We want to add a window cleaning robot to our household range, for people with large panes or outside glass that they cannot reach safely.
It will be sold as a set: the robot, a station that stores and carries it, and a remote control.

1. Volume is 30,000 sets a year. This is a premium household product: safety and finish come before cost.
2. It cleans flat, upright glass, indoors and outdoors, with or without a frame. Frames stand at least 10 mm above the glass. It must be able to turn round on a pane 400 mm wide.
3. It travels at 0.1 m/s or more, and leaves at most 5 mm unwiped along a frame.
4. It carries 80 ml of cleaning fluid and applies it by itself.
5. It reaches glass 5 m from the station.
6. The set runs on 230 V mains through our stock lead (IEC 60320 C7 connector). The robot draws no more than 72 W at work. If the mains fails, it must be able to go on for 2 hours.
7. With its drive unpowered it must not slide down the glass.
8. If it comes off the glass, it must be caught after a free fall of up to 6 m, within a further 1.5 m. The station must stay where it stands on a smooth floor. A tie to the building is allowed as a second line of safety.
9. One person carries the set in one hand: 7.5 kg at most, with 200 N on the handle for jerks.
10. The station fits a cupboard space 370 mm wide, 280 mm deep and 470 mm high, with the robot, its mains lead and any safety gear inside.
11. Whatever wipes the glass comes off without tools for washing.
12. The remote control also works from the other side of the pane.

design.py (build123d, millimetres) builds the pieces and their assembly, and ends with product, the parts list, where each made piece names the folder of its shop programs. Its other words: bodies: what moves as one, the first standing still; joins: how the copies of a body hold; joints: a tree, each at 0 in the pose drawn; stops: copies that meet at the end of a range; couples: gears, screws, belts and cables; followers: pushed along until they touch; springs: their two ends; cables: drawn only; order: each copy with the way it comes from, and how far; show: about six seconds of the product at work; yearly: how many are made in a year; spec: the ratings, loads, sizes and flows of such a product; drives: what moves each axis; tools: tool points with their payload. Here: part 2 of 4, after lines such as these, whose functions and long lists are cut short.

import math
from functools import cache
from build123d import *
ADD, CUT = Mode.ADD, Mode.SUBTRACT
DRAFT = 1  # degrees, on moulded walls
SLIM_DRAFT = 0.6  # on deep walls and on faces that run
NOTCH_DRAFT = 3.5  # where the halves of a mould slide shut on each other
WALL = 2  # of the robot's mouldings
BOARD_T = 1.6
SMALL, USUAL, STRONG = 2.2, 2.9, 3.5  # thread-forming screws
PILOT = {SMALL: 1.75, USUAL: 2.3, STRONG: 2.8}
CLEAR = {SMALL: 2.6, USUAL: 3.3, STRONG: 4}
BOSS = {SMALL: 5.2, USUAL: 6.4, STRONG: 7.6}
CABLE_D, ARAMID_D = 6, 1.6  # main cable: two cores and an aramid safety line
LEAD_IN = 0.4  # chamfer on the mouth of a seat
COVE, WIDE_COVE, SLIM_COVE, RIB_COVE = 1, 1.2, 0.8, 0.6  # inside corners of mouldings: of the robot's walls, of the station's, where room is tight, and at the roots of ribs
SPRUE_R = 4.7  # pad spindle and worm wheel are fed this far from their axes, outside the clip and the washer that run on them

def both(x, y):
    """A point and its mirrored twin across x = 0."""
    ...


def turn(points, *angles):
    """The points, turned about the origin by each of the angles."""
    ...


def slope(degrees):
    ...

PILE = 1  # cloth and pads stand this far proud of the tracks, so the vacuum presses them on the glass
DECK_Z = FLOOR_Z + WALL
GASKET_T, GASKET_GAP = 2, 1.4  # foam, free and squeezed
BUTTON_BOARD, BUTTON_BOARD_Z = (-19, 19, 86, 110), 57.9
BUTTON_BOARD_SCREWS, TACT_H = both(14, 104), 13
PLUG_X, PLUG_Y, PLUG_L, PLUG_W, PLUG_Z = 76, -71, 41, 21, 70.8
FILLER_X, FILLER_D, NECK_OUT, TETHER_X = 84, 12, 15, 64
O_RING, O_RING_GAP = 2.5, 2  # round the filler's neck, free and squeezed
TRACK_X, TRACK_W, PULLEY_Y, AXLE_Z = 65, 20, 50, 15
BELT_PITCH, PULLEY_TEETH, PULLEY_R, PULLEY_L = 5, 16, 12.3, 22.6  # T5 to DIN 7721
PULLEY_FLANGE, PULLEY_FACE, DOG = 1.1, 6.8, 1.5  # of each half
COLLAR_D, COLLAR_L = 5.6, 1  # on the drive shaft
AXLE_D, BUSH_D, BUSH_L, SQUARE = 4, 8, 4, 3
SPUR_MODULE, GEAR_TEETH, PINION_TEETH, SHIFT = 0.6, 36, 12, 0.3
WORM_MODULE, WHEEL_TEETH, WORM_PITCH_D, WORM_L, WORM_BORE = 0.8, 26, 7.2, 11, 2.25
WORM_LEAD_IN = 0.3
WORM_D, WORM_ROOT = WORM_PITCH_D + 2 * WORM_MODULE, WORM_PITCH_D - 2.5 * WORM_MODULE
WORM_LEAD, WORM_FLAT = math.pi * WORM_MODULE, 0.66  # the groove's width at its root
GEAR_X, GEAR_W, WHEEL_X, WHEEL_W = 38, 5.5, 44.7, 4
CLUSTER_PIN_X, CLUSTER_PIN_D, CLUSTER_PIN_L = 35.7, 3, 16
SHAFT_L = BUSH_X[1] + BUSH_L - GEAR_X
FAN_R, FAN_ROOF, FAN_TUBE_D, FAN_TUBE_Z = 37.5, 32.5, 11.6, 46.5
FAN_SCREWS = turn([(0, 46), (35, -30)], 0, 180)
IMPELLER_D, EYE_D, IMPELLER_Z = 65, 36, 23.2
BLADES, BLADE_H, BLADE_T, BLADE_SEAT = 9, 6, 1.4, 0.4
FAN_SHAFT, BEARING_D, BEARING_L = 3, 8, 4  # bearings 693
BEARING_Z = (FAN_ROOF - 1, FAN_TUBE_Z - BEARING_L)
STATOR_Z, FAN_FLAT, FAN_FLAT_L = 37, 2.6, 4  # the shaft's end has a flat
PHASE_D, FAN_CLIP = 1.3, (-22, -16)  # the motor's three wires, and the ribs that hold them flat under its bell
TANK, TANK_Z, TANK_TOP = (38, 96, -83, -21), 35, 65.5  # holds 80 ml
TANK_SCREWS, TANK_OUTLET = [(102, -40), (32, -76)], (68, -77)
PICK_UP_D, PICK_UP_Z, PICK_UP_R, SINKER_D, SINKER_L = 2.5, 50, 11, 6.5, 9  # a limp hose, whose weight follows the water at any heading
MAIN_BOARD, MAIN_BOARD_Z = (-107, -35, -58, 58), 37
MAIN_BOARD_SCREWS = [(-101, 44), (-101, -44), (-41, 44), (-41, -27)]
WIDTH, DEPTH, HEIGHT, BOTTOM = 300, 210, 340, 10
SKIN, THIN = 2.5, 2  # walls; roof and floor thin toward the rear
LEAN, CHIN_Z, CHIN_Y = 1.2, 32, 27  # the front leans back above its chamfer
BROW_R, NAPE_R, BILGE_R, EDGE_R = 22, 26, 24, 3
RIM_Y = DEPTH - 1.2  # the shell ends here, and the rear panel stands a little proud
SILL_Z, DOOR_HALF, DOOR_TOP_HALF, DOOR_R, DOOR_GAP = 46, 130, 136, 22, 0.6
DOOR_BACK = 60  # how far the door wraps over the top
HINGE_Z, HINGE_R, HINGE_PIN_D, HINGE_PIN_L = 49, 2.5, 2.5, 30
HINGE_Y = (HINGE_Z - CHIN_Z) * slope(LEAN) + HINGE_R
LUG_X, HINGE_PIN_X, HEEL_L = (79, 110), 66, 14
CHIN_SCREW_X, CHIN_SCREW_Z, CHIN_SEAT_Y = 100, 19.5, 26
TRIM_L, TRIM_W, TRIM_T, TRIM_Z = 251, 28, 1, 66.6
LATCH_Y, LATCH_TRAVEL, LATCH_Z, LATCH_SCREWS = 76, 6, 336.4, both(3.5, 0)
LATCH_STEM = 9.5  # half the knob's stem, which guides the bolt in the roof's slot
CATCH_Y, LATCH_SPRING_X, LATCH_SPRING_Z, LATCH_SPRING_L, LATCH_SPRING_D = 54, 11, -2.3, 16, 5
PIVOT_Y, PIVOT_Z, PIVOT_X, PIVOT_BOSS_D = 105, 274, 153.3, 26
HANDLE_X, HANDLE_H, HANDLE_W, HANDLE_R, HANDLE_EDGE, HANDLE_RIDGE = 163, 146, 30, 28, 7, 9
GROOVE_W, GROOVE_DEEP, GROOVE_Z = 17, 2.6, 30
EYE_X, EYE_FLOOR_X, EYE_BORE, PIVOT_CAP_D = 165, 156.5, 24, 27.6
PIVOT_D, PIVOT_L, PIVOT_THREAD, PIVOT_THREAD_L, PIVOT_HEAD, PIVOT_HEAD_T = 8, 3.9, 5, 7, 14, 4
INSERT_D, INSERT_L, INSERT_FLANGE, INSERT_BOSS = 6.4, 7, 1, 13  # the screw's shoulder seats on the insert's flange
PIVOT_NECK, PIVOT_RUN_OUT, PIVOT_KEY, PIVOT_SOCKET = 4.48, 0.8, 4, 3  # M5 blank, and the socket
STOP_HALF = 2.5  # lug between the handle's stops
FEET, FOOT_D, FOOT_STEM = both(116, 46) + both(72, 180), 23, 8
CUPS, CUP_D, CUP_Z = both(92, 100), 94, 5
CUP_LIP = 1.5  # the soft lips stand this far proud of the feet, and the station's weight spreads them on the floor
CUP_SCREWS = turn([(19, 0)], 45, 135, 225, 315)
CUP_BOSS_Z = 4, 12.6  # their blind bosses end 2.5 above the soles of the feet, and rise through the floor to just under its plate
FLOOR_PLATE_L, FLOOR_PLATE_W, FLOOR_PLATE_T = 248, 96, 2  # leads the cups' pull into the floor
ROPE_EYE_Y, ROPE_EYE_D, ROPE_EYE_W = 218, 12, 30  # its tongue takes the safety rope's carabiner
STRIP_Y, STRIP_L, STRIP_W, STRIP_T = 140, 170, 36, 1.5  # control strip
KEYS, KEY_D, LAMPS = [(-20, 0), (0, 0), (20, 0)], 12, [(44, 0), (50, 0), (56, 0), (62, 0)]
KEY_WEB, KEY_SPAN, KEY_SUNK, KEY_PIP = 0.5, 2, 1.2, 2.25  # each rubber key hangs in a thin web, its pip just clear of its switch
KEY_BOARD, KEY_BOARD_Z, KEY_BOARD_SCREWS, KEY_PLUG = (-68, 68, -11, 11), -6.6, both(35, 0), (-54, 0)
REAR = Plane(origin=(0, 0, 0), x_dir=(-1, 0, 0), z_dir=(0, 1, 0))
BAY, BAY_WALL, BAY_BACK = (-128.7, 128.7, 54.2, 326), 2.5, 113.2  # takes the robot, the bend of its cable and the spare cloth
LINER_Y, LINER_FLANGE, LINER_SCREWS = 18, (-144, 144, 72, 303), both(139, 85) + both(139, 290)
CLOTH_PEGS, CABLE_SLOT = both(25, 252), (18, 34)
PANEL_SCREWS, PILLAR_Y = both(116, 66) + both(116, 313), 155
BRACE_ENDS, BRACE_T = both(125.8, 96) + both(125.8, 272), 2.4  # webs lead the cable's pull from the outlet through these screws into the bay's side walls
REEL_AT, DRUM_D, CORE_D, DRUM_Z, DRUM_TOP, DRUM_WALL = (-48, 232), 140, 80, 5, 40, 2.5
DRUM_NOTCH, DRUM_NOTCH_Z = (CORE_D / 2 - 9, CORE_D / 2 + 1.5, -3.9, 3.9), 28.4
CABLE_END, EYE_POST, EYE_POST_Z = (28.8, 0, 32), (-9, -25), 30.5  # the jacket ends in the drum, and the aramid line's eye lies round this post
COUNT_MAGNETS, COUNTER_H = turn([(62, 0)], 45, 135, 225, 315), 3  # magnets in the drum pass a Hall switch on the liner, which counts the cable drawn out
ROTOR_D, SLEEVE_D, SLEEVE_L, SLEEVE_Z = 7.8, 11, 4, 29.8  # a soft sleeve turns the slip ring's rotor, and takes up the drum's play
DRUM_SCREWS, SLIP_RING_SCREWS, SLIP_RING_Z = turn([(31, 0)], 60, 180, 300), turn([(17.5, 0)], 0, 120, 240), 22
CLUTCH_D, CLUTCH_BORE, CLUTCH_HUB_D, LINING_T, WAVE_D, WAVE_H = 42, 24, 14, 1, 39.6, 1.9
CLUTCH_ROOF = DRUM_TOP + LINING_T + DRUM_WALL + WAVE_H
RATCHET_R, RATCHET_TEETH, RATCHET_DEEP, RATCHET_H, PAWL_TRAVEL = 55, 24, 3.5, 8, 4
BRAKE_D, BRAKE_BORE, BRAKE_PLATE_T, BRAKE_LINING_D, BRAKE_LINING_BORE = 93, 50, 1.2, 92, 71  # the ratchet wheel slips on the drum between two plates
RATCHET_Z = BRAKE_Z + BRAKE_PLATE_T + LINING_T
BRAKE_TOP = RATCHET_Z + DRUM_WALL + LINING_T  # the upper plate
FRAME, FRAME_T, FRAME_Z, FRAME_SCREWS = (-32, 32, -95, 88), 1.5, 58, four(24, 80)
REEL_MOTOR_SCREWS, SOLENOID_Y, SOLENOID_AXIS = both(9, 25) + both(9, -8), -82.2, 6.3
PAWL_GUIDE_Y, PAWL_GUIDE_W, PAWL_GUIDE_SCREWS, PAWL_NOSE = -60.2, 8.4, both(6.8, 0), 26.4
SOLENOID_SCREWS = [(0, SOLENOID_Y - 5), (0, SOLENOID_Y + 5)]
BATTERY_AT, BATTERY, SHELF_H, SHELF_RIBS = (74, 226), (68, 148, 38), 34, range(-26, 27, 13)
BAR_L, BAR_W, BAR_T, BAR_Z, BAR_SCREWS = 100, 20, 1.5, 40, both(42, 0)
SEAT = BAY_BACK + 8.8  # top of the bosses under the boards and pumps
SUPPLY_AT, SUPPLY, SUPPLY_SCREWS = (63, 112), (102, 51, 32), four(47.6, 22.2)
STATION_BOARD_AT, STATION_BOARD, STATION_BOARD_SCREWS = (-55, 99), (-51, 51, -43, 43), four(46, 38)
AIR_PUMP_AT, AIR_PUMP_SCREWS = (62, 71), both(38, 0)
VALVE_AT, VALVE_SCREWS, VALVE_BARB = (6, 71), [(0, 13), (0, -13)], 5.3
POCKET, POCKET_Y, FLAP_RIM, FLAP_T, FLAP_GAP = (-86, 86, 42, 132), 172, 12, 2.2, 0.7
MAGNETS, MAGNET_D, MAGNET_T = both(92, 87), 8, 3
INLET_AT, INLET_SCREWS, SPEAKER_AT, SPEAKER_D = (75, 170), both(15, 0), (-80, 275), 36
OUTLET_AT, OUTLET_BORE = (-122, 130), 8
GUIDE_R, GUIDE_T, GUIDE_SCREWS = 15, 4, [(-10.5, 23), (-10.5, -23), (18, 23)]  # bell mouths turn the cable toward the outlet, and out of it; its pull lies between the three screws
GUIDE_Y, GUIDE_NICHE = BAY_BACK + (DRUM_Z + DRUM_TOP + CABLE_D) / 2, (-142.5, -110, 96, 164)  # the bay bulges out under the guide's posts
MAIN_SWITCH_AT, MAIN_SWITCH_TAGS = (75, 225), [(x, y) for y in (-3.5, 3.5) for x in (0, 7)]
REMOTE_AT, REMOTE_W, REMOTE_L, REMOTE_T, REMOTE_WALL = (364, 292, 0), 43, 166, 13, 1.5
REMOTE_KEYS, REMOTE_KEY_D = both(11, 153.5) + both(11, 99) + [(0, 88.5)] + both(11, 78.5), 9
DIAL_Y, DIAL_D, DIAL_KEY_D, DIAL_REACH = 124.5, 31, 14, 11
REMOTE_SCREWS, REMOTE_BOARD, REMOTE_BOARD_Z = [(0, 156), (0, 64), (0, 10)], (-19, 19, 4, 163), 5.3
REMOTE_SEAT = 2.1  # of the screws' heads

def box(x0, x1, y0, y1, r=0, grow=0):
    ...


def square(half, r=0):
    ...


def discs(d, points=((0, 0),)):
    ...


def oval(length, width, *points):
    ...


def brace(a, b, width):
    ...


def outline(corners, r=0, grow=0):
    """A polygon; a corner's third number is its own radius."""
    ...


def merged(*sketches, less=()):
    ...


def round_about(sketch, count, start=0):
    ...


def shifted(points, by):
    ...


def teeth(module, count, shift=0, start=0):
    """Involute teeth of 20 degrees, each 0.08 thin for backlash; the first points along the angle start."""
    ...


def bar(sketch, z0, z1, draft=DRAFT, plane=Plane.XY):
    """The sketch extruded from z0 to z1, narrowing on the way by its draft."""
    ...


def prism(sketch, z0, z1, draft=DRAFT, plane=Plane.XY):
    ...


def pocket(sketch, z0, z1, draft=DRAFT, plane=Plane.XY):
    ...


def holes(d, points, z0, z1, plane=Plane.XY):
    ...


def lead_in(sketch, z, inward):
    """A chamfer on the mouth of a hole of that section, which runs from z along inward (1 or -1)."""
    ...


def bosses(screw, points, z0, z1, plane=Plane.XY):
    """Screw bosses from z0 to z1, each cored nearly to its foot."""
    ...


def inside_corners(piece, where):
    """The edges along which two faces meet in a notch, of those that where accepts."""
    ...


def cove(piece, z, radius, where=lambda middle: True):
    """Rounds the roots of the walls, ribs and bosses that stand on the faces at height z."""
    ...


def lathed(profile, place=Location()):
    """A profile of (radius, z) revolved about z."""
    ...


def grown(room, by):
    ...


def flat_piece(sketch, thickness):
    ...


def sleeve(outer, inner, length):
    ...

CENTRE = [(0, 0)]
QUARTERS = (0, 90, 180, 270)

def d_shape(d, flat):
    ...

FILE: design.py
def make_scraper():
    with BuildPart() as scraper:
        prism(box(-TRACK_W / 2, TRACK_W / 2, -1, 1), AXLE_Z, -PILE / 2, 2)
        prism(box(-TRACK_W / 2, TRACK_W / 2, -1.3, 1.3), AXLE_Z, AXLE_Z + 1.2, 20)  # soft head, which pulls out through the lid's slot for washing, and pushes in again
    return scraper.part


def make_pulley_half():
    """Two of these lock into one pulley; the teeth are short enough to leave the mould without draft."""
    groove = outline([(PULLEY_R - 1.35, -0.95), (PULLEY_R + 1, -1.9), (PULLEY_R + 1, 1.9), (PULLEY_R - 1.35, 0.95)])  # 3 wide at the rim
    top, middle, hub = PULLEY_FLANGE + PULLEY_FACE, PULLEY_L / 2, AXLE_D + 4
    with BuildPart() as half:
        prism(discs(2 * PULLEY_R + 3), 0, PULLEY_FLANGE, 3)
        prism(merged(discs(2 * PULLEY_R), less=[round_about(groove, PULLEY_TEETH)]), PULLEY_FLANGE, top, 0)
        pocket(discs(2 * PULLEY_R - 7), top, WALL)
        prism(discs(hub), WALL, middle + DOG / 2, SLIM_DRAFT)
        pocket(round_about(box(-0.04, hub, -hub, 0.04), 2), middle + DOG, middle - DOG / 2, 0)  # dogs, which line up the teeth of both halves
        holes(AXLE_D - 0.08, CENTRE, 0, middle + DOG)
        pocket(discs(AXLE_D + 0.4), middle + DOG, top - 1, 3)
        holes(COLLAR_D + 0.2, CENTRE, 0, COLLAR_L)
        lead_in(discs(AXLE_D - 0.08), COLLAR_L, 1)
    return half.part


def make_track_belt():
    tooth = outline([(PULLEY_R + 0.5, -1.5), (PULLEY_R + 0.5, 1.5), (PULLEY_R - 1.2, 0.9), (PULLEY_R - 1.2, -0.9)])  # T5: 2.65 at the root, 1.2 high
    tread = outline([(AXLE_Z + 0.5, -0.9), (AXLE_Z + 0.5, 0.9), (AXLE_Z - 0.7, 0.5), (AXLE_Z - 0.7, -0.5)])
    half = [Pos(0, y) for y in range(-PULLEY_Y, PULLEY_Y, BELT_PITCH)] + [Pos(0, PULLEY_Y) * Rot(0, 0, 360 * k / PULLEY_TEETH) for k in range(PULLEY_TEETH // 2)]
    places = half + [Rot(0, 0, 180) * p for p in half]
    loop = lambda r: oval(2 * r, 2 * (PULLEY_Y + r))
    with BuildPart() as belt:
        with BuildSketch():
            add(loop(AXLE_Z))
            add(loop(PULLEY_R), mode=CUT)
            add([p * tooth for p in places])
            add([p * tread for p in places], mode=CUT)
        extrude(amount=TRACK_W / 2, both=True)
    return belt.part


def make_drive_gear():
    with BuildPart() as gear:
        prism(teeth(SPUR_MODULE, GEAR_TEETH, -SHIFT, 90 + 180 / GEAR_TEETH), 0, GEAR_W, 0)
        pocket(merged(discs(16), less=[discs(8.5)]), 0, GEAR_W / 2, 0)
        pocket(square(SQUARE / 2 - 0.02), 0, GEAR_W, 0)
        lead_in(square(SQUARE / 2 - 0.1), GEAR_W, -1)
    return gear.part


def make_worm_wheel():
    """The teeth are straight, so that they leave the mould; the worm has play for its 6 degrees of lead"""
    step = WHEEL_X - GEAR_X
    with BuildPart() as cluster:
        prism(teeth(SPUR_MODULE, PINION_TEETH, SHIFT, 90), 0, step, 0)
        prism(teeth(WORM_MODULE, WHEEL_TEETH, 0, 90), step, step + WHEEL_W, 0)
        pocket(merged(discs(14.5), less=[discs(7.5), oval(SPRUE_R + 2.4, 2.4, (SPRUE_R / 2, 0))]), step + WHEEL_W, step + WHEEL_W / 2, 0)
        holes(CLUSTER_PIN_D + 0.15, CENTRE, 0, step + WHEEL_W)
    return cluster.part


def make_worm():
    start, deep = WORM_L / 2 - 3 * WORM_LEAD, (WORM_D - WORM_ROOT) / 2 + 0.1
    flank, bore = WORM_FLAT / 2 + deep * slope(20), WORM_BORE / 2
    with BuildPart() as groove:
        section = outline([(WORM_ROOT / 2, -WORM_FLAT / 2), (WORM_ROOT / 2 + deep, -flank), (WORM_ROOT / 2 + deep, flank), (WORM_ROOT / 2, WORM_FLAT / 2)])
        sweep(Plane.XZ * section, Edge.make_helix(WORM_LEAD, WORM_LEAD, WORM_PITCH_D / 2), is_frenet=True)
    with BuildPart() as worm:
        add(lathed([(bore, 0), (WORM_D / 2, 0), (WORM_D / 2, WORM_L), (bore + WORM_LEAD_IN, WORM_L), (bore, WORM_L - WORM_LEAD_IN)]))
        for k in range(-1, 7):
            add(Pos(0, 0, start + k * WORM_LEAD) * groove.part, mode=CUT, clean=False)
    return worm.part


def drive_shaft_profile():
    r, collar = AXLE_D / 2, TRACK_X - PULLEY_L / 2 - GEAR_X
    return [(0, 0), (r, 0), (r, collar), (COLLAR_D / 2, collar), (COLLAR_D / 2, collar + COLLAR_L), (r, collar + COLLAR_L), (r, SHAFT_L - LEAD_IN), (r - LEAD_IN, SHAFT_L), (0, SHAFT_L)]


def make_drive_shaft():
    with BuildPart() as shaft:
        add(lathed(drive_shaft_profile()))  # knurled under the pulley, which stops on the collar
        pocket(merged(square(AXLE_D), less=[square(SQUARE / 2)]), 0, GEAR_W, 0)
    return shaft.part


# ---- Robot: fan and water
def make_fan_housing():
    rim, top = DECK_Z + GASKET_GAP, FAN_ROOF + WALL
    windows = merged(discs(2 * FAN_R - 1.5), less=[discs(IMPELLER_D - 5), round_about(box(0, FAN_R + 1, -4, 4), 6), outline(CENTRE + turn([(2 * FAN_R, 0)], 120, 180, 240))])  # the damp air leaves away from the main board
    vane = outline([(IMPELLER_D / 2 + 1, -3.8), (IMPELLER_D / 2 + 1, -1.2), (FAN_R + 0.5, 3.6), (FAN_R + 0.5, 0.4)])
    with BuildPart() as housing:
        prism(merged(discs(2 * FAN_R + 8), discs(9, FAN_SCREWS), *[Rot(0, 0, math.degrees(math.atan2(y, x))) * box(0, math.hypot(x, y), -4.5, 4.5) for x, y in FAN_SCREWS]), rim, rim + 2.5, 0)
        prism(discs(2 * (FAN_R + WALL)), rim, top)
        pocket(discs(2 * FAN_R), rim, FAN_ROOF)
        cove(housing, rim + 2.5, COVE)
        cove(housing, FAN_ROOF, COVE)
        prism(merged(*[Rot(0, 0, a) * vane for a in (-60, 0, 60)]), FAN_ROOF, IMPELLER_Z)  # diffuser
        prism(merged(*[box(*FAN_CLIP, side * 1.5 * PHASE_D, side * (1.5 * PHASE_D + 1.4)) for side in (1, -1)]), top, top + 3)  # the wires are bonded between these
        pocket(windows, FAN_ROOF - COVE, top, 0)
        prism(discs(FAN_TUBE_D + 3), BEARING_Z[0], STATOR_Z)
        prism(discs(FAN_TUBE_D - 0.06), STATOR_Z, STATOR_Z + 3, 0)  # the stator is bonded on here
        prism(discs(FAN_TUBE_D - 0.06), STATOR_Z + 3, FAN_TUBE_Z, SLIM_DRAFT)
        holes(BEARING_D - 1.2, CENTRE, BEARING_Z[0], FAN_TUBE_Z)
        for z in BEARING_Z:
            holes(BEARING_D + 0.04, CENTRE, z, z + BEARING_L)
        lead_in(discs(BEARING_D + 0.04), BEARING_Z[0], 1)
        lead_in(discs(BEARING_D + 0.04), FAN_TUBE_Z, -1)
        holes(CLEAR[USUAL], FAN_SCREWS, rim, rim + 2.5)
    return housing.part


def make_fan_gasket():
    return sleeve(2 * FAN_R + 8, 2 * FAN_R, GASKET_T)


def blades(thickness):
    path = [turn([(r, 0)], a)[0] for r, a in ((EYE_D / 2 + 1.6, 0), (25.5, -26), (IMPELLER_D / 2 - 1.6, -48))]
    with BuildSketch() as blade:
        SlotArc(Edge.make_three_point_arc(*path), thickness)
    return round_about(blade.sketch, BLADES)


def make_impeller():
    top = BLADE_H + 1.5
    with BuildPart() as impeller:
        prism(discs(IMPELLER_D), BLADE_H, top, 0)
        prism(blades(BLADE_T), BLADE_H, -BLADE_SEAT)
        add(lathed([(0, 0.8), (3, 0.8), (3.8, BLADE_H), (2.1, top), (2.1, BEARING_Z[0] - IMPELLER_Z), (0, BEARING_Z[0] - IMPELLER_Z)]))
        cove(impeller, BLADE_H, RIB_COVE)
        pocket(d_shape(FAN_SHAFT + 0.04, FAN_FLAT + 0.04), 0, FAN_FLAT_L, 0)
        holes(FAN_SHAFT + 0.04, CENTRE, FAN_FLAT_L, top + 1)
    return impeller.part


def make_impeller_shroud():
    with BuildPart() as shroud:
        prism(merged(discs(IMPELLER_D), less=[discs(EYE_D)]), -1.2, 0, 0)
        pocket(blades(BLADE_T), 0, -BLADE_SEAT, 0)  # the blades are welded into these
    return shroud.part


def make_tank():
    filler, foot = [(FILLER_X, PLUG_Y)], TANK_Z + WALL
    with BuildPart() as tank:
        prism(box(*TANK, 6), foot, TANK_TOP)
        fillet(tank.edges().group_by(Axis.Z)[-1], 2.5)
        pocket(box(*TANK, 4, grow=-WALL), foot, TANK_TOP - WALL)
        cove(tank, TANK_TOP - WALL, COVE)
        prism(discs(NECK_OUT + 4.4, filler), TANK_TOP - 1, PLUG_Z - WALL - O_RING_GAP)  # seat of the O-ring
        prism(discs(NECK_OUT + 0.1, filler), TANK_TOP, PLUG_Z - 0.2, SLIM_DRAFT)
        pocket(discs(FILLER_D + 0.1, filler), TANK_TOP - WALL, PLUG_Z, SLIM_DRAFT)
    return tank.part


def make_tank_base():
    top, middle = TANK_Z + WALL, (TANK[0] + TANK[1]) / 2
    with BuildPart() as base:
        prism(merged(box(*TANK, 6), *[oval(abs(x - middle) + 9, 9, ((x + middle) / 2, y)) for x, y in TANK_SCREWS], less=[discs(CLEAR[USUAL], TANK_SCREWS)]), TANK_Z, top, 0)
        prism(merged(box(*TANK, 4, grow=-WALL - 0.15), less=[box(*TANK, 3, grow=-WALL - 1.35)]), top, top + 1.5, 0)  # tongue for the weld
        prism(discs(3.2, [TANK_OUTLET]), TANK_Z, TANK_Z - 4)
        prism(discs(PICK_UP_D + 2, [TANK_OUTLET]), top, top + 4)  # socket of the pick-up hose
        holes(PICK_UP_D - 0.2, [TANK_OUTLET], top, top + 4)
        holes(1.2, [TANK_OUTLET], TANK_Z - 4, top)
    return base.part


def board(room, screws, screw):
    return flat_piece(merged(box(*room, 2), less=[discs(CLEAR[screw], screws)]), BOARD_T)


def make_main_board():
    return board(MAIN_BOARD, MAIN_BOARD_SCREWS, USUAL)


def make_button_board():
    return board(BUTTON_BOARD, BUTTON_BOARD_SCREWS, SMALL)


# ---- Station: housing
def front_y(z):
    return (z - CHIN_Z) * slope(LEAN)


def side_x(y):
    return WIDTH / 2 - (DEPTH - y) * slope(SLIM_DRAFT)


def floor_z(y, share=1):
    """Top of the shell's floor, or of a share of its thickness."""
    return BOTTOM + share * (THIN + (DEPTH - y) * slope(SLIM_DRAFT))


def roof_z(y, share=1):
    return HEIGHT - share * (THIN + (DEPTH - NAPE_R - y) * slope(SLIM_DRAFT))


@cache
def station_body(share=0):
    """The station's outer shape. With share 1, the room inside it, open to the rear; with less, a body that ends within the walls."""
    wall, back = share * SKIN, DEPTH + 40 * bool(share)
    chin = math.atan2(CHIN_Z - BOTTOM, CHIN_Y)
    chin_z = lambda y: CHIN_Z + wall / math.cos(chin) - y * math.tan(chin)
    toe = (chin_z(0) - floor_z(CHIN_Y, share)) / math.tan(chin)
    brow = front_y(HEIGHT - wall) + wall
    side = [(wall, chin_z(wall)), (brow, roof_z(brow, share), BROW_R - wall), (back, roof_z(back, share), NAPE_R * (not share)), (back, floor_z(back, share)), (toe, floor_z(toe, share))]
    plan = [(s * (side_x(y) - wall), y) for s, y in ((1, -5), (1, back + 5), (-1, back + 5), (-1, -5))]
    with BuildPart() as body:
        prism(outline(side), -WIDTH, WIDTH, 0, Plane.YZ)
        add(bar(outline(plan), 0, HEIGHT + 5, 0), mode=Mode.INTERSECT)
        fillet([e for e in body.edges() if abs(e.center().X) > DOOR_HALF and e.center().Z < CHIN_Z], BILGE_R - wall)
        if share in (0, 1):
            fillet([e for e in body.edges() if abs(e.center().X) > DOOR_HALF and e.center().Z > CHIN_Z + BILGE_R and e.center().Y < BROW_R and e.bounding_box().size.X < EDGE_R], WIDE_COVE if share else EDGE_R)
    return body.part


def door_opening(gap=0):
    top = HEIGHT + 5
    corners = [(DOOR_HALF - gap, SILL_Z + gap, DOOR_R + gap), (DOOR_TOP_HALF - gap, top), (gap - DOOR_TOP_HALF, top), (gap - DOOR_HALF, SILL_Z + gap, DOOR_R + gap)]
    return bar(outline(corners), -5, DOOR_BACK - gap, 0, REAR)


def make_station_shell():
    chin_screws = both(CHIN_SCREW_X, CHIN_SCREW_Z)
    pivot = [(PIVOT_Y, PIVOT_Z)]
    stops = box(PIVOT_Y - STOP_HALF, PIVOT_Y + PIVOT_BOSS_D, PIVOT_Z - STOP_HALF, PIVOT_Z + PIVOT_BOSS_D)
    rib_x = LATCH_SPRING_X + LATCH_SPRING_L
    with BuildPart() as ear:  # the handle's lug swings in the gap of this boss
        foot = side_x(PIVOT_Y) - 1
        prism(discs(PIVOT_BOSS_D, pivot), foot, PIVOT_X, DRAFT, Plane.YZ)
        pocket(merged(stops, discs(PIVOT_BOSS_D - 5, pivot) & box(0, PIVOT_Y - 1, 0, PIVOT_Z - 1)), PIVOT_X, foot, DRAFT, Plane.YZ)
        prism(discs(INSERT_BOSS, pivot), foot, PIVOT_X, DRAFT, Plane.YZ)
        mirror(about=Plane.YZ)
    with BuildPart() as inside:
        prism(discs(BOSS[USUAL] + 0.4, LINER_SCREWS), 2, LINER_Y, SLIM_DRAFT, REAR)
        prism(discs(10.6, chin_screws), 8, CHIN_SEAT_Y, SLIM_DRAFT, REAR)
        prism(box(-rib_x - 3.4, -rib_x + 0.1, LATCH_Z - 6.5, HEIGHT - 1), DOOR_BACK + 4, LATCH_Y + 6, SLIM_DRAFT, REAR)  # seat of the latch spring
        add(station_body(0.5), mode=Mode.INTERSECT)
    with BuildPart() as shell:
        add(station_body())
        add(station_body(1), mode=CUT)
        pocket(box(SKIN - side_x(DEPTH - NAPE_R), side_x(DEPTH - NAPE_R) - SKIN, DEPTH - NAPE_R, DEPTH), HEIGHT - NAPE_R, HEIGHT + 1, 0)  # the rear panel wraps in here
        add([door_opening(), bar(square(2 * HEIGHT), RIM_Y, DEPTH + 1, 0, REAR)], mode=CUT)
        fillet(inside_corners(shell, lambda edge: edge.length > DOOR_HALF and (edge @ 0.5).Z < CHIN_Z), EDGE_R)  # where the chin meets the floor
        add([inside.part, ear.part])
        fillet(inside_corners(shell, lambda edge: edge.length > 15 and (edge @ 0.5).Z > SILL_Z and abs((edge @ 0.5).X) < side_x(PIVOT_Y) - SKIN), WIDE_COVE)  # roots of the liner's bosses and of the spring's seat
        for x, z in LINER_SCREWS:
            pocket(discs(PILOT[USUAL], [(x, z)]), LINER_Y, front_y(z) + SKIN + 0.2, SLIM_DRAFT, REAR)
        pocket(discs(6.6, chin_screws), 0, CHIN_SEAT_Y - SKIN, SLIM_DRAFT, REAR)
        holes(CLEAR[USUAL], chin_screws, CHIN_SEAT_Y - SKIN, CHIN_SEAT_Y, REAR)
        holes(INSERT_D, pivot, -PIVOT_X, PIVOT_X, Plane.YZ)
        for side in (1, -1):
            holes(PIVOT_D + 0.1, pivot, side * (PIVOT_X - INSERT_FLANGE), side * PIVOT_X, Plane.YZ)
        floor_holes = [discs(FOOT_STEM, FEET), discs(6, CUPS), *[discs(BOSS[STRONG] + 0.4, shifted(CUP_SCREWS, at)) for at in CUPS]]
        pocket(merged(*floor_holes), BOTTOM, floor_z(0), 0)
        roof_holes = [oval(STRIP_L - 10, STRIP_W - 8, (0, STRIP_Y)), box(-LATCH_STEM, LATCH_STEM + LATCH_TRAVEL, LATCH_Y - 4, LATCH_Y + 4, 0.5)]
        pocket(merged(*roof_holes), roof_z(DOOR_BACK), HEIGHT, 0)
    return shell.part


def on_door(z):
    """A plane on the door's face at height z, looking out of it."""
    return Plane(origin=(0, front_y(z), z), x_dir=(1, 0, 0), z_dir=(0, -1, slope(LEAN)))


def make_door():
    axis = [(HINGE_Y, HINGE_Z)]
    heel = merged(discs(2 * HINGE_R, axis), box(HINGE_Y + 0.4, HINGE_Y + HINGE_R, HINGE_Z - HEEL_L, HINGE_Z))  # meets the liner if no floor is under the open door
    catch = outline([(-5, CATCH_Y - 6), (7.5, CATCH_Y - 6), (7.5, DOOR_BACK), (-5.5, DOOR_BACK), (0, CATCH_Y + 1), (0, CATCH_Y), (-5, CATCH_Y)])
    notch = box(-CABLE_SLOT[1], -CABLE_SLOT[0], CATCH_Y - 8, DOOR_BACK + 5, 4)  # for a finger and the stowed robot's cable
    with BuildPart() as door:
        add(station_body())
        add(door_opening(DOOR_GAP), mode=Mode.INTERSECT)
        add(station_body(1), mode=CUT)
        pocket(merged(box(-1, HINGE_Y, SILL_Z, HINGE_Z), less=[discs(2 * HINGE_R - 0.04, axis)]), -WIDTH, WIDTH, 0, Plane.YZ)
        for side in (1, -1):
            pocket(box(-1, 9, SILL_Z, HINGE_Z + HINGE_R + 0.9), side * (LUG_X[0] - 0.3), side * WIDTH, 0, Plane.YZ)
            prism(heel, 0, side * (LUG_X[0] - 0.3), 0, Plane.YZ)
            holes(HINGE_PIN_D - 0.04, axis, side * HINGE_PIN_X, side * LUG_X[0], Plane.YZ)
        pocket(oval(TRIM_L + 0.6, TRIM_W + 0.6), 1, -TRIM_T, 0, on_door(TRIM_Z))
        pocket(merged(catch, notch), roof_z(0), HEIGHT, 0)
    return door.part


def make_door_trim():
    return flat_piece(oval(TRIM_L, TRIM_W), TRIM_T)


def make_right_hinge_block():
    back, arm = CHIN_SEAT_Y + 3.4, HINGE_Z + 1.7
    profile = merged(discs(2 * HINGE_R, [(HINGE_Y, HINGE_Z)]), outline([(HINGE_Y, arm), (HINGE_Y, arm - 3.6), (CHIN_SEAT_Y, arm - 3.6, 2), (CHIN_SEAT_Y, CHIN_SCREW_Z - 3.5), (back, CHIN_SCREW_Z - 3.5), (back, arm, 4)]))
    gusset, screw = outline([(9, arm - 3), (CHIN_SEAT_Y + 1, arm - 3), (CHIN_SEAT_Y + 1, CHIN_SCREW_Z + 8)]), [(-CHIN_SCREW_X, CHIN_SCREW_Z)]
    with BuildPart() as block:
        for end in LUG_X:
            prism(profile, CHIN_SCREW_X, end, SLIM_DRAFT, Plane.YZ)
        prism(gusset, CHIN_SCREW_X - 1.2, CHIN_SCREW_X + 1.2, 0, Plane.YZ)
        prism(discs(BOSS[USUAL], screw), back - 1, back + 6, DRAFT, REAR)
        holes(PILOT[USUAL], screw, CHIN_SEAT_Y, back + 4.6, REAR)
        for end in LUG_X:
            pocket(discs(HINGE_PIN_D + 0.4, [(HINGE_Y, HINGE_Z)]), end, sum(LUG_X) / 2, SLIM_DRAFT, Plane.YZ)
    return block.part


def make_left_hinge_block():
    with BuildPart() as block:
        add(make_right_hinge_block())
        mirror(about=Plane.YZ, mode=Mode.REPLACE)
    return block.part

def make_latch_knob():
    seat = HEIGHT + 0.1 - LATCH_Z
    with BuildPart() as knob:
        prism(oval(34, 14), seat, seat + 2, 5)
        prism(merged(*[box(x - 0.6, x + 0.6, -4, 4) for x in (-4, 0, 4)]), seat + 2, seat + 2.7, 10)
        prism(box(-LATCH_STEM, LATCH_STEM, -3.8, 3.8, 0.8), seat, 0)
        pocket(oval(2, 4.4, *CENTRE, *both(LATCH_STEM - 2.5, 0)), 0, seat)  # cores the stem out
        pocket(discs(PILOT[SMALL], LATCH_SCREWS), 0, seat + 1.3, SLIM_DRAFT)
    return knob.part


def make_latch_bolt():
    hook = box(-4.7, -0.2, CATCH_Y - 5 - LATCH_Y, CATCH_Y - 0.2 - LATCH_Y, 1)
    with BuildPart() as bolt:
        prism(merged(box(-LATCH_SPRING_X, LATCH_SPRING_X, -9, 9, 2), box(-9, -0.2, CATCH_Y - 5 - LATCH_Y, 0, 1), less=[discs(CLEAR[SMALL], LATCH_SCREWS)]), -2.5, 0, 0)
        prism(box(LATCH_SPRING_X - 2, LATCH_SPRING_X, -3, 3), -2.5, LATCH_SPRING_Z - LATCH_SPRING_D / 2, 0)  # the spring's seat and guide
        prism(box(LATCH_SPRING_X, LATCH_SPRING_X + 8, -1.3, 1.3), LATCH_SPRING_Z - 1.25, LATCH_SPRING_Z + 1.25, 0)
        prism(hook, 0, 3, 0)
        holes(4.5, LATCH_SCREWS, -2.5, -WALL)
    return bolt.part


def make_latch_spring():
    return sleeve(LATCH_SPRING_D, LATCH_SPRING_D - 1, LATCH_SPRING_L)


def handle_half(section, low):
    """A section, given in the plane of the right leg, run from height low round the corner to the middle."""
    corner = (HANDLE_X - HANDLE_R, 0, HANDLE_H - HANDLE_R)
    with BuildPart() as half:
        prism(section, low, corner[2], 0)
        bend = Pos(0, 0, corner[2]) * section
        revolve(bend, Axis(corner, (0, -1, 0)), 90)
        extrude(bend.rotate(Axis(corner, (0, -1, 0)), 90), amount=corner[0], dir=(-1, 0, 0))
    return half.part


def make_handle():
    edge, across = HANDLE_W / 2, Rot(0, 90, 0)
    side = [(HANDLE_X, edge, 2), (HANDLE_X - HANDLE_EDGE, edge, 2), (HANDLE_X - HANDLE_RIDGE, 0)]
    groove = [(HANDLE_X + 1, GROOVE_W / 2 + 1), (HANDLE_X - GROOVE_DEEP, GROOVE_W / 2 - GROOVE_DEEP, 2)]
    whole = lambda half: outline(half + [(c[0], -c[1], *c[2:]) for c in half[::-1] if c[1]])
    with BuildPart() as handle:
        add(handle_half(whole(side), 0))
        with BuildPart(mode=ADD) as end:
            revolve(outline([(HANDLE_X, 0), *side]), Axis.X, -180)
        add(lathed([(0, PIVOT_X), (PIVOT_D / 2 + 2, PIVOT_X), (PIVOT_BOSS_D / 2 - 0.5, PIVOT_X + 0.5), (PIVOT_BOSS_D / 2 - 0.5, HANDLE_X - 1), (edge - 0.4, HANDLE_X - 1), (edge - 0.5, EYE_X, 0.4), (0, EYE_X)], across))
        prism(box(-STOP_HALF, STOP_HALF, INSERT_BOSS / 2 + 0.5, PIVOT_BOSS_D / 2), PIVOT_X - 3.6, PIVOT_X + 1.5, 0, Plane.YZ)
        add(handle_half(whole(groove), GROOVE_Z), mode=CUT)
        with BuildPart(mode=CUT) as run_out:
            revolve(Pos(0, 0, GROOVE_Z) * outline([(HANDLE_X + 1, 0), *groove, (HANDLE_X - GROOVE_DEEP, 0)]), Axis((0, 0, GROOVE_Z), (1, 0, 0)), -180)
        pocket(discs(EYE_BORE), EYE_X, EYE_FLOOR_X, DRAFT, Plane.YZ)
        holes(PIVOT_CAP_D - 0.6, CENTRE, EYE_X - 1, EYE_X, Plane.YZ)
        holes(PIVOT_D + 0.2, CENTRE, PIVOT_X, EYE_FLOOR_X, Plane.YZ)
        mirror(about=Plane.YZ)
    return handle.part


def make_pivot_screw():
    head, thread = PIVOT_HEAD / 2, PIVOT_THREAD / 2
    with BuildPart() as screw:
        add(lathed([(0, -PIVOT_THREAD_L), (thread - 0.5, -PIVOT_THREAD_L), (thread, 0.5 - PIVOT_THREAD_L), (thread, -PIVOT_RUN_OUT), (PIVOT_NECK / 2, -PIVOT_RUN_OUT), (PIVOT_NECK / 2, 0), (PIVOT_D / 2, 0), (PIVOT_D / 2, PIVOT_L), (head, PIVOT_L), (head, PIVOT_L + PIVOT_HEAD_T, 0.5), (0, PIVOT_L + PIVOT_HEAD_T)]))
        with BuildSketch(Plane.XY.offset(PIVOT_L + PIVOT_HEAD_T)):
            RegularPolygon(PIVOT_KEY / 2, 6, major_radius=False)
        extrude(amount=-PIVOT_SOCKET, mode=CUT)
    return screw.part


def make_pivot_cap():
    bore = EYE_BORE / 2 + 0.3  # soft, and tight in the handle's eye
    with BuildPart() as lid:
        prism(discs(PIVOT_CAP_D - 0.8), -1, 0.4, 3)
        add(lathed([(bore, -1), (bore, -3.4), (bore - 0.4, -4), (bore - 1.3, -4), (bore - 1.3, -1)]))
    return lid.part


def make_foot():
    with BuildPart() as foot:
        add(lathed([(0, CUP_LIP), (FOOT_D / 2 - 0.3, CUP_LIP, 1), (FOOT_D / 2, BOTTOM), (FOOT_STEM / 2 + 0.2, BOTTOM), (FOOT_STEM / 2 + 0.2, BOTTOM + 3.9), (FOOT_STEM / 2 + 0.7, BOTTOM + 4.4), (FOOT_STEM / 2 - 1, BOTTOM + 7), (0, BOTTOM + 7)]))
        pocket(discs(FOOT_D - 6), CUP_LIP, BOTTOM - 2.8)
        pocket(discs(FOOT_STEM / 2), BOTTOM - 2.8, BOTTOM + 5.5)  # for the pin that pushes the barb in
    return foot.part


def make_cup_carrier():
    top = CUP_Z + WALL
    with BuildPart() as carrier:
        prism(discs(CUP_D), BOTTOM, CUP_Z)
        pocket(discs(CUP_D - 2 * WALL), BOTTOM, top)
        prism(round_about(box(0, CUP_D / 2 - 1, -0.8, 0.8), 8), top, BOTTOM)
        for end in CUP_BOSS_Z:
            prism(discs(BOSS[STRONG], CUP_SCREWS), CUP_Z, end)
        holes(PILOT[STRONG], CUP_SCREWS, CUP_BOSS_Z[1], CUP_Z)
        prism(discs(5.4), top, BOTTOM + 12)  # spigot for the vacuum hose
        holes(2.2, CENTRE, CUP_Z, BOTTOM + 12)
    return carrier.part


def make_suction_cup():
    r = CUP_D / 2
    with BuildPart() as cup:
        add(lathed([(r - 18, CUP_Z), (r - 8, CUP_Z), (r, 0.7), (r, 0), (r - 1, 0), (r - 9, CUP_Z - 1.8, 2), (r - 18, CUP_Z - 1.8)]))
    return cup.part


def make_floor_plate():
    cups, eye = shifted(CUPS, (0, -CUPS[0][1])), ROPE_EYE_Y - CUPS[0][1]
    x, y, tongue = FLOOR_PLATE_L / 2, FLOOR_PLATE_W / 2, ROPE_EYE_W / 2
    half = [(x, -y), (x, y), (tongue, y), (tongue, eye + tongue, tongue - 2)]
    cut = [discs(6, cups), discs(ROPE_EYE_D, [(0, eye)]), *[discs(CLEAR[STRONG], shifted(CUP_SCREWS, at)) for at in cups]]
    return flat_piece(merged(outline(half + [(-c[0], *c[1:]) for c in half[::-1]], 6), less=cut), FLOOR_PLATE_T)


def make_control_strip():
    with BuildPart() as strip:
        prism(merged(oval(STRIP_L, STRIP_W), less=[discs(KEY_D + 0.5, KEYS), discs(2, LAMPS)]), 0, STRIP_T, 0)
        prism(merged(oval(STRIP_L - 10.4, STRIP_W - 8.4), less=[oval(STRIP_L - 13, STRIP_W - 11)]), -2.5, 0, 0)
        bosses(SMALL, KEY_BOARD_SCREWS, 0, KEY_BOARD_Z + BOARD_T)
        holes(PILOT[SMALL], KEY_BOARD_SCREWS, -1, 0.7 * STRIP_T - 0.5)
    return strip.part


def keypad(mat, keys, rooms, switches, deep, high):
    """A silicone mat below z = 0 that stands on a board; each key hangs in a web across its room, with a pip over its switch."""
    with BuildPart() as pad:
        prism(mat, -deep, 0, 0)
        pocket(rooms, 0, -KEY_SUNK, 0)
        pocket(rooms, -deep, -KEY_SUNK - KEY_WEB, 0)
        prism(keys, -KEY_SUNK, high, 2)
        prism(discs(3, switches), -KEY_SUNK - KEY_WEB, KEY_PIP - deep, 5)
    return pad.part


def make_station_keypad():
    return keypad(box(-30, 30, -10, 10, 3), discs(KEY_D, KEYS), discs(KEY_D + 2 * KEY_SPAN, KEYS), KEYS, -KEY_BOARD_Z - BOARD_T, STRIP_T + 1)


def make_key_board():
    return board(KEY_BOARD, KEY_BOARD_SCREWS, SMALL)


def pillars(points, top):
    """Hollow posts on the liner's back, each ending in a screw boss."""
    prism(discs(12.6, points), BAY_BACK, top - 12.5)
    pocket(discs(8.4, points), BAY_BACK - BAY_WALL, top - 14.5)
    bosses(STRONG, points, top - 12.5, top)


def bay_outline(wall=0):
    """The bay with its niche, so far inside the liner's skin."""
    (left, right, low, high), (niche, _, foot, head) = grown(BAY, -wall), grown(GUIDE_NICHE, -wall)
    bulge = [(left, head, WIDE_COVE + wall), (niche, head, 6 - wall), (niche, foot, 6 - wall), (left, foot, WIDE_COVE + wall)]
    return outline([(left, low), (right, low), (right, high), (left, high), *bulge], 10 - wall)


def make_bay_liner():
    front = LINER_Y + BAY_WALL
    reel, spigot, guide = [REEL_AT], CORE_D - 2 * DRUM_WALL - 0.4, shifted(GUIDE_SCREWS, OUTLET_AT)
    (x0, low), (x1, _) = shifted(FRAME_SCREWS[2:], REEL_AT)
    cradle = box(-BATTERY[0] / 2, BATTERY[0] / 2, -BATTERY[1] / 2, BATTERY[1] / 2, grow=0.6).moved(Pos(*BATTERY_AT))
    shelf_x, shelf_y = BATTERY[0] / 2 + 3.3, -BATTERY[1] / 2 - 3.3
    with BuildPart() as walls:
        prism(bay_outline(), front, BAY_BACK, SLIM_DRAFT)
        prism(bay_outline(), LINER_Y, 4, SLIM_DRAFT)
        prism(bay_outline(), LINER_Y, front, 0)
    with BuildPart() as flange:
        add(walls.part)
        prism(square(HEIGHT), LINER_Y, front, 0)
        for z in (LINER_Y, front):
            cove(flange, z, WIDE_COVE)
        add(bar(merged(box(*LINER_FLANGE, 6), less=[discs(CLEAR[USUAL], LINER_SCREWS)]), LINER_Y - WALL, front + WALL, 0), mode=Mode.INTERSECT)
    with BuildPart() as liner:
        add([walls.part, flange.part])
        pocket(bay_outline(BAY_WALL - 0.2), 4, BAY_BACK - BAY_WALL, SLIM_DRAFT)
        cove(liner, BAY_BACK - BAY_WALL, WIDE_COVE)
        pocket(outline([(0, 0), (0, front_y(0) + 6), (HEIGHT, front_y(HEIGHT) + 6), (HEIGHT, 0)]), -WIDTH, WIDTH, 0, Plane.YZ)  # its mouth follows the door
        pocket(box(*CABLE_SLOT, BAY[3] - 9, BAY[3] + 6), 4, DOOR_BACK, NOTCH_DRAFT)  # for the stowed robot's cable
        prism(discs(4.4, CLOTH_PEGS), BAY_BACK - BAY_WALL, BAY_BACK - BAY_WALL - 9)
        prism(discs(spigot + 0.1, reel), BAY_BACK, BAY_BACK + 24, SLIM_DRAFT)  # the drum runs on this
        prism(round_about(box(spigot / 2 - 1, CORE_D / 2 + 3, -0.8, 0.8), 6).moved(Pos(*REEL_AT)), BAY_BACK, BAY_BACK + DRUM_Z - 0.2)
        pocket(merged(discs(spigot - 4, reel), box(-3, 3, -CORE_D / 2, 0).moved(Pos(*REEL_AT))), BAY_BACK + 24, BAY_BACK, SLIM_DRAFT)
        bosses(SMALL, shifted(SLIP_RING_SCREWS, REEL_AT), BAY_BACK, BAY_BACK + SLIP_RING_Z)
        prism(offset(cradle, 2.2, mode=Mode.PRIVATE), BAY_BACK, BAY_BACK + 10)
        prism(Pos(*BATTERY_AT) * box(-shelf_x, shelf_x, shelf_y, 0), BAY_BACK, BAY_BACK + SHELF_H, SLIM_DRAFT)  # the pack stands on this shelf, clear of the power supply
        prism(Pos(*BATTERY_AT) * merged(*[box(x - 1.1, x + 1.1, shelf_y - 9.5, shelf_y + 1) for x in SHELF_RIBS]), BAY_BACK, BAY_BACK + SHELF_H - 2, SLIM_DRAFT)
        pocket(offset(cradle, 0.25, kind=Kind.INTERSECTION, mode=Mode.PRIVATE), BAY_BACK + SHELF_H, BAY_BACK, SLIM_DRAFT)
        prism(box(x0, x1, low - 1.2, low + 1.2), BAY_BACK, BAY_BACK + FRAME_Z - 15, SLIM_DRAFT)  # braces the frame against the pawl's load
        prism(box(guide[0][0] - 1.2, guide[0][0] + 1.2, guide[0][1] - 2, guide[1][1] + 2), BAY_BACK, GUIDE_Y - 1, SLIM_DRAFT)  # and the guide against the cable's
        prism(brace(*guide[::2], BRACE_T), BAY_BACK, GUIDE_Y - 13, SLIM_DRAFT)  # the cable runs over this web
        prism(merged(*[brace(screw, end, BRACE_T) for screw, end in zip(PANEL_SCREWS, BRACE_ENDS)]), BAY_BACK, PILLAR_Y - 0.5, SLIM_DRAFT)
        pillars(guide, GUIDE_Y)
        pillars(shifted(FRAME_SCREWS, REEL_AT), BAY_BACK + FRAME_Z)
        pillars(shifted(BAR_SCREWS, BATTERY_AT), BAY_BACK + BAR_Z)
        pillars(PANEL_SCREWS, PILLAR_Y)
        bosses(USUAL, shifted(SUPPLY_SCREWS, SUPPLY_AT) + shifted(STATION_BOARD_SCREWS, STATION_BOARD_AT) + shifted(AIR_PUMP_SCREWS, AIR_PUMP_AT) + shifted(VALVE_SCREWS, VALVE_AT), BAY_BACK - 0.8, SEAT)
        fillet(inside_corners(liner, lambda edge: abs(edge.bounding_box().min.Z - BAY_BACK) < 0.01 and edge.bounding_box().size.Z > 12), WIDE_COVE)  # where the webs meet the posts and the shelf
        cove(liner, BAY_BACK, RIB_COVE)
    return liner.part


def make_rear_panel():
    half, inner, rebate = side_x(DEPTH - NAPE_R) - SKIN - 0.3, DEPTH - SKIN, DEPTH - FLAP_T
    low, front = floor_z(inner) + 0.3, DEPTH - NAPE_R + 0.3
    side = lambda wall: outline([(0, front - 5), (0, DEPTH - wall), (HEIGHT - wall, DEPTH - wall, NAPE_R - wall), (HEIGHT - wall, front - 5)])
    vents = merged(*[oval(2.4, 14, (x, 296)) for x in range(-36, 101, 8)], *[oval(2.4, 14, *both(x, 21)) for x in range(20, 69, 8)])
    tongue = box(-ROPE_EYE_W / 2 - 0.5, ROPE_EYE_W / 2 + 0.5, 0, floor_z(inner) + FLOOR_PLATE_T + 0.3)
    bore, throat = OUTLET_BORE / 2, DEPTH - GUIDE_R - 2
    sound = discs(2.4, shifted(CENTRE + turn([(6, 0)], *range(0, 360, 60)) + turn([(12, 0)], *range(0, 360, 30)), SPEAKER_AT))
    with BuildPart() as posts:
        prism(discs(13.5, PANEL_SCREWS), inner, PILLAR_Y)
        prism(merged(*[brace(*PANEL_SCREWS[side::2], BRACE_T) for side in (0, 1)]), inner, PILLAR_Y + 4, SLIM_DRAFT)
        fillet(posts.edges().filter_by(GeomType.BSPLINE), WIDE_COVE)
        prism(square(HEIGHT), inner, DEPTH, 0)
        cove(posts, inner, RIB_COVE)
        pocket(square(HEIGHT), inner, DEPTH, 0)
    with BuildPart() as panel:
        prism(merged(side(0), less=[side(SKIN)]), -half, half, 0, Plane.YZ)
        add(bar(outline([(half, low, BILGE_R - SKIN), (half, HEIGHT + 1), (-half, HEIGHT + 1), (-half, low, BILGE_R - SKIN)]), front, DEPTH + 1, 0), mode=Mode.INTERSECT)
        prism(box(*POCKET, 12, grow=FLAP_RIM + WALL), inner, rebate - SKIN)
        prism(box(*POCKET, 8, grow=BAY_WALL), rebate - SKIN, POCKET_Y - BAY_WALL)
        fillet(panel.edges().group_by(Axis.Z)[0], WIDE_COVE + BAY_WALL)
        cove(panel, rebate - SKIN, WIDE_COVE)
        prism(discs(MAGNET_D + 3, MAGNETS), rebate - SKIN, rebate - MAGNET_T - 1.2)
        cove(panel, inner, WIDE_COVE)
        add(posts.part)
        prism(merged(discs(SPEAKER_D + 3.4, [SPEAKER_AT]), less=[discs(SPEAKER_D + 0.3, [SPEAKER_AT])]), inner - 2.5, inner, 0)
        prism(discs(BOSS[USUAL], shifted(INLET_SCREWS, INLET_AT)), inner, inner - 6)
        add(lathed([(0, inner + 1), (bore + GUIDE_R + 0.1, inner + 1), (bore + GUIDE_R + 0.1, inner), (bore + SKIN, inner, GUIDE_R - SKIN), (bore + SKIN, throat), (0, throat)], Pos(*OUTLET_AT)))  # the outlet's bell mouth
        add(lathed([(0, DEPTH + 1), (bore + GUIDE_R + 0.1, DEPTH + 1), (bore + GUIDE_R + 0.1, DEPTH), (bore, DEPTH, GUIDE_R), (bore, throat), (0, throat)], Pos(*OUTLET_AT)), mode=CUT)
        pocket(box(*POCKET, 10, grow=FLAP_RIM), DEPTH, rebate)
        pocket(box(*POCKET, 6), rebate, POCKET_Y)
        cove(panel, POCKET_Y, WIDE_COVE)
        holes(MAGNET_D + 0.1, MAGNETS, rebate, rebate - MAGNET_T)
        pocket(discs(9.4, PANEL_SCREWS), DEPTH, PILLAR_Y + SKIN)
        holes(CLEAR[STRONG], PANEL_SCREWS, PILLAR_Y, PILLAR_Y + SKIN)
        holes(PILOT[USUAL], shifted(INLET_SCREWS, INLET_AT), DEPTH, inner - 5)
        pocket(merged(vents, sound, tongue, box(-9.6, 9.6, -6.5, 6.5).moved(Pos(*MAIN_SWITCH_AT)), box(-10.2, 10.2, -6.2, 6.2, 2).moved(Pos(*INLET_AT))), inner - WIDE_COVE, DEPTH, 0)
    return panel.part


def make_accessory_flap():
    """Held by two magnets."""
    with BuildPart() as flap:
        prism(merged(box(*POCKET, 10 - FLAP_GAP, grow=FLAP_RIM - FLAP_GAP), less=[discs(20, [(0, POCKET[3] + FLAP_RIM + 3)])]), 0, FLAP_T, 0)
        prism(merged(box(*POCKET, 5.5, grow=-0.4), less=[box(*POCKET, 4, grow=-2)]), -3, 0, 0)
        holes(MAGNET_D + 0.1, MAGNETS, 0, 1)
    return flap.part


# ---- Station: cable reel, about its axis, from the liner's back
def make_drum():
    web = DRUM_TOP - DRUM_WALL
    with BuildPart() as drum:
        prism(discs(DRUM_D), DRUM_Z, DRUM_Z + DRUM_WALL, 0)
        prism(discs(CORE_D), DRUM_Z, DRUM_TOP, SLIM_DRAFT)
        pocket(discs(CORE_D - 2 * DRUM_WALL), DRUM_Z, web, SLIM_DRAFT)
        prism(merged(discs(BOSS[USUAL], DRUM_SCREWS), discs(SLEEVE_D + 4)), web, web - 8)
        prism(discs(BOSS[STRONG], [EYE_POST]), web, EYE_POST_Z)
        cove(drum, DRUM_Z + DRUM_WALL, WIDE_COVE)
        cove(drum, web, WIDE_COVE)
        holes(PILOT[USUAL], DRUM_SCREWS, DRUM_TOP, web - 6.5)
        holes(PILOT[STRONG], [EYE_POST], EYE_POST_Z, DRUM_TOP)
        holes(MAGNET_D - 0.06, COUNT_MAGNETS, DRUM_Z, DRUM_Z + 1)  # the counter's magnets are pressed into these
        holes(SLEEVE_D - 0.4, CENTRE, web - 8, web)
        pocket(box(0, SLEEVE_D, -2.2, 2.2), web - 8, web, 0)  # lets the slip ring's wires out
        pocket(box(*DRUM_NOTCH), DRUM_TOP, DRUM_NOTCH_Z, NOTCH_DRAFT)  # the cable's end goes in here
    return drum.part


def make_ratchet_flange():
    top = DRUM_TOP + DRUM_WALL
    with BuildPart() as flange:
        prism(discs(DRUM_D), DRUM_TOP, top, 0)
        prism(discs(BOSS[USUAL], DRUM_SCREWS), top, BRAKE_TOP, SLIM_DRAFT)  # these key the brake's plates, and centre its spring and the ratchet wheel
        prism(discs(CLUTCH_D + 6), top, CLUTCH_ROOF + DRUM_WALL)
        pocket(discs(CLUTCH_D + 1), DRUM_TOP, CLUTCH_ROOF - WAVE_H + 0.4)
        pocket(discs(WAVE_D + 0.4), CLUTCH_ROOF - WAVE_H, CLUTCH_ROOF)  # centres the wave washer
        holes(CLUTCH_HUB_D + 0.3, CENTRE, CLUTCH_ROOF, CLUTCH_ROOF + DRUM_WALL)
        pocket(discs(CLEAR[USUAL] + 0.2, DRUM_SCREWS), DRUM_TOP, BRAKE_TOP, SLIM_DRAFT)
    return flange.part


def make_ratchet_wheel():
    step, root = 360 / RATCHET_TEETH, RATCHET_R - RATCHET_DEEP
    tooth = lambda a: turn([(root, 0)], a - 2.8, a + 2.8) + turn([(RATCHET_R, 0)], a + step - 4.8, a + step - 2.8)
    with BuildPart() as wheel:
        prism(outline([p for k in range(RATCHET_TEETH) for p in tooth(k * step)]), 0, RATCHET_H, 0)
        pocket(discs(2 * root - 4), RATCHET_H, DRUM_WALL)
        holes(2 * math.hypot(*DRUM_SCREWS[0]) + BOSS[USUAL] + 0.2, CENTRE, 0, DRUM_WALL)
    return wheel.part


def make_brake_plate():
    """The lower one slides on the flange's posts; the upper one, a sixth of a turn on, is screwed down on them."""
    return flat_piece(merged(discs(BRAKE_D), less=[discs(BRAKE_BORE), discs(CLEAR[USUAL], DRUM_SCREWS), discs(BOSS[USUAL] + 0.3, turn(DRUM_SCREWS, 60))]), BRAKE_PLATE_T)


def make_brake_lining():
    return sleeve(BRAKE_LINING_D, BRAKE_LINING_BORE, LINING_T)


def make_clutch_hub():
    foot = DRUM_TOP + LINING_T
    with BuildPart() as hub:
        prism(discs(CLUTCH_D), foot, foot + DRUM_WALL, 0)
        prism(discs(CLUTCH_HUB_D + 0.1), foot + DRUM_WALL, FRAME_Z - 0.3, SLIM_DRAFT)
        pocket(d_shape(5.95, 5.45), foot, FRAME_Z, 0)
        lead_in(d_shape(5.95, 5.45), FRAME_Z - 0.3, -1)
    return hub.part


def make_clutch_lining():
    return sleeve(CLUTCH_D, CLUTCH_BORE, LINING_T)


def make_cable_guide():
    mouth = OUTLET_BORE / 2 + GUIDE_R
    with BuildSketch() as flange:
        add([discs(2 * mouth + 3), discs(11, GUIDE_SCREWS)])
        make_hull()
    with BuildPart() as guide:
        prism(merged(flange.sketch, less=[discs(CLEAR[STRONG], GUIDE_SCREWS)]), 0, GUIDE_T)
        add(lathed([(0, 0), (mouth - 2, 0), (mouth - 2, GUIDE_T), (OUTLET_BORE / 2 + 4, GUIDE_R - 4, 4), (OUTLET_BORE / 2 + 2.5, GUIDE_R), (0, GUIDE_R)]))
        add(lathed([(0, -1), (mouth + 0.1, -1), (mouth + 0.1, 0), (OUTLET_BORE / 2, 0, GUIDE_R), (OUTLET_BORE / 2, GUIDE_R + 1), (0, GUIDE_R + 1)]), mode=CUT)
    return guide.part


def make_pawl_guide():
    """Hangs under the frame, and bears the pawl close to the teeth."""
    low = RATCHET_Z - 0.6 - FRAME_Z
    with BuildPart() as guide:
        prism(box(-11, 11, -PAWL_GUIDE_W / 2, PAWL_GUIDE_W / 2, 3), 0, low)
        pocket(box(-2.25, 2.25, -PAWL_GUIDE_W, PAWL_GUIDE_W), low, 2.5 - SOLENOID_AXIS)
        pocket(discs(PILOT[USUAL], PAWL_GUIDE_SCREWS), 0, low + 2, SLIM_DRAFT)
    return guide.part


def make_reel_frame():
    cut = [discs(CLEAR[STRONG], FRAME_SCREWS), discs(3.4, REEL_MOTOR_SCREWS), discs(11), discs(2.4, SOLENOID_SCREWS), discs(CLEAR[USUAL], shifted(PAWL_GUIDE_SCREWS, (0, PAWL_GUIDE_Y)))]
    return flat_piece(merged(box(*FRAME, 6), less=cut), FRAME_T)


def make_battery_bar():
    return flat_piece(merged(box(-BAR_L / 2, BAR_L / 2, -BAR_W / 2, BAR_W / 2, 4), less=[discs(CLEAR[STRONG], BAR_SCREWS)]), BAR_T)


def make_battery_pad():
    return flat_piece(box(-30, 30, -BAR_W / 2, BAR_W / 2, 2), 3)


def make_station_board():
    return board(STATION_BOARD, STATION_BOARD_SCREWS, USUAL)


def make_cable_stop():
    with BuildPart() as bead:
        add(lathed([(CABLE_D / 2, -8), (6, -8), (6.2, -1), (8, 0, 0.5), (7.4, 6, 1), (CABLE_D / 2, 6)]))
    return bead.part


# ---- Remote control
def remote_keys(grow=0):
    dial = merged(discs(DIAL_D + grow, [(0, DIAL_Y)]), less=[] if grow else [discs(DIAL_KEY_D + 2.6, [(0, DIAL_Y)])])
    return merged(dial, discs(REMOTE_KEY_D + grow, REMOTE_KEYS), discs(DIAL_KEY_D, [(0, DIAL_Y)]))


def remote_switches():
    return REMOTE_KEYS + shifted(CENTRE + turn([(DIAL_REACH, 0)], *QUARTERS), (0, DIAL_Y))


def make_remote_case():
    room, roof = (-REMOTE_W / 2, REMOTE_W / 2, 0, REMOTE_L), REMOTE_T - REMOTE_WALL
    with BuildPart() as case:
        prism(box(*room, 2.5), REMOTE_WALL, REMOTE_T, SLIM_DRAFT)
        fillet(case.edges().group_by(Axis.Z)[-1], 0.8)
        pocket(box(*room, 1, grow=-REMOTE_WALL), REMOTE_WALL, roof, SLIM_DRAFT)
        cove(case, roof, SLIM_COVE)
        pocket(remote_keys(0.5), roof, REMOTE_T, 0)
        prism(discs(BOSS[SMALL], REMOTE_SCREWS), roof, REMOTE_BOARD_Z + BOARD_T, SLIM_DRAFT)
        pocket(discs(PILOT[SMALL], REMOTE_SCREWS), REMOTE_BOARD_Z + BOARD_T, roof + 0.6, SLIM_DRAFT)
    return case.part


def make_remote_back():
    room = (-REMOTE_W / 2, REMOTE_W / 2, 0, REMOTE_L)
    with BuildPart() as back:
        prism(box(*room, 2.5), 0, REMOTE_WALL, 0)
        prism(merged(box(*room, 1, grow=-REMOTE_WALL - 0.2), less=[box(*room, grow=-REMOTE_WALL - 1.3)]), REMOTE_WALL, REMOTE_WALL + 1.5, 0)
        prism(discs(7.6, REMOTE_SCREWS), REMOTE_WALL, REMOTE_BOARD_Z)
        pocket(discs(4.8, REMOTE_SCREWS), 0, REMOTE_SEAT)
        holes(CLEAR[SMALL], REMOTE_SCREWS, 0, REMOTE_BOARD_Z)
    return back.part


def make_remote_keypad():
    mat = merged(box(-19, 19, 70, 162, 2), less=[discs(BOSS[SMALL] + 0.6, REMOTE_SCREWS)])
    return keypad(mat, remote_keys(), remote_keys(2 * KEY_SPAN), remote_switches(), REMOTE_T - REMOTE_WALL - REMOTE_BOARD_Z - BOARD_T, REMOTE_WALL + 1)


def make_remote_board():
    return board(REMOTE_BOARD, REMOTE_SCREWS, SMALL)


# ---- Bought parts, to their sizes
@cache
def make_screw(d, length):
    """A pan head screw: thread-forming with a point, or ISO 7045."""
    head, high = {SMALL: (4.2, 1.8), USUAL: (5.5, 2.4), STRONG: (6.6, 2.9), 1.6: (3.2, 1.3), 2: (4, 1.6), 2.5: (5, 2.1), 3: (5.6, 2.4)}[d]
    tip, point = (0.1 * d, 0.8 * d) if d in PILOT else (0.38 * d, 0.12 * d)
    with BuildPart() as screw:
        add(lathed([(0, -length), (tip, -length), (d / 2, point - length), (d / 2, 0), (head / 2, 0), (head / 2, high / 2), (0.31 * head, high), (0, high)]))
        pocket(round_about(box(-0.26 * head, 0.26 * head, -0.07 * head, 0.07 * head), 4), high, 0.4 * high, 0)
    return screw.part


def make_dowel(d, length):
    with BuildPart() as pin:
        prism(discs(d), 0, length, 0)
        chamfer(pin.edges().filter_by(GeomType.CIRCLE), 0.3)
    return pin.part


def make_insert():
    bore, knurl = PIVOT_THREAD / 2, INSERT_D / 2 + 0.04
    with BuildPart() as insert:
        add(lathed([(bore + 0.1, 0), (PIVOT_D / 2, 0), (PIVOT_D / 2, -INSERT_FLANGE), (knurl, -INSERT_FLANGE), (knurl, -INSERT_L), (bore, -INSERT_L), (bore, -INSERT_FLANGE - 0.5), (bore + 0.1, -INSERT_FLANGE - 0.5)]))
    return insert.part


def make_e_clip():
    return flat_piece(merged(discs(7), less=[discs(3.2), outline([(0, 1.2), (4, 1.7), (4, -1.7), (0, -1.2)])]), 0.6)
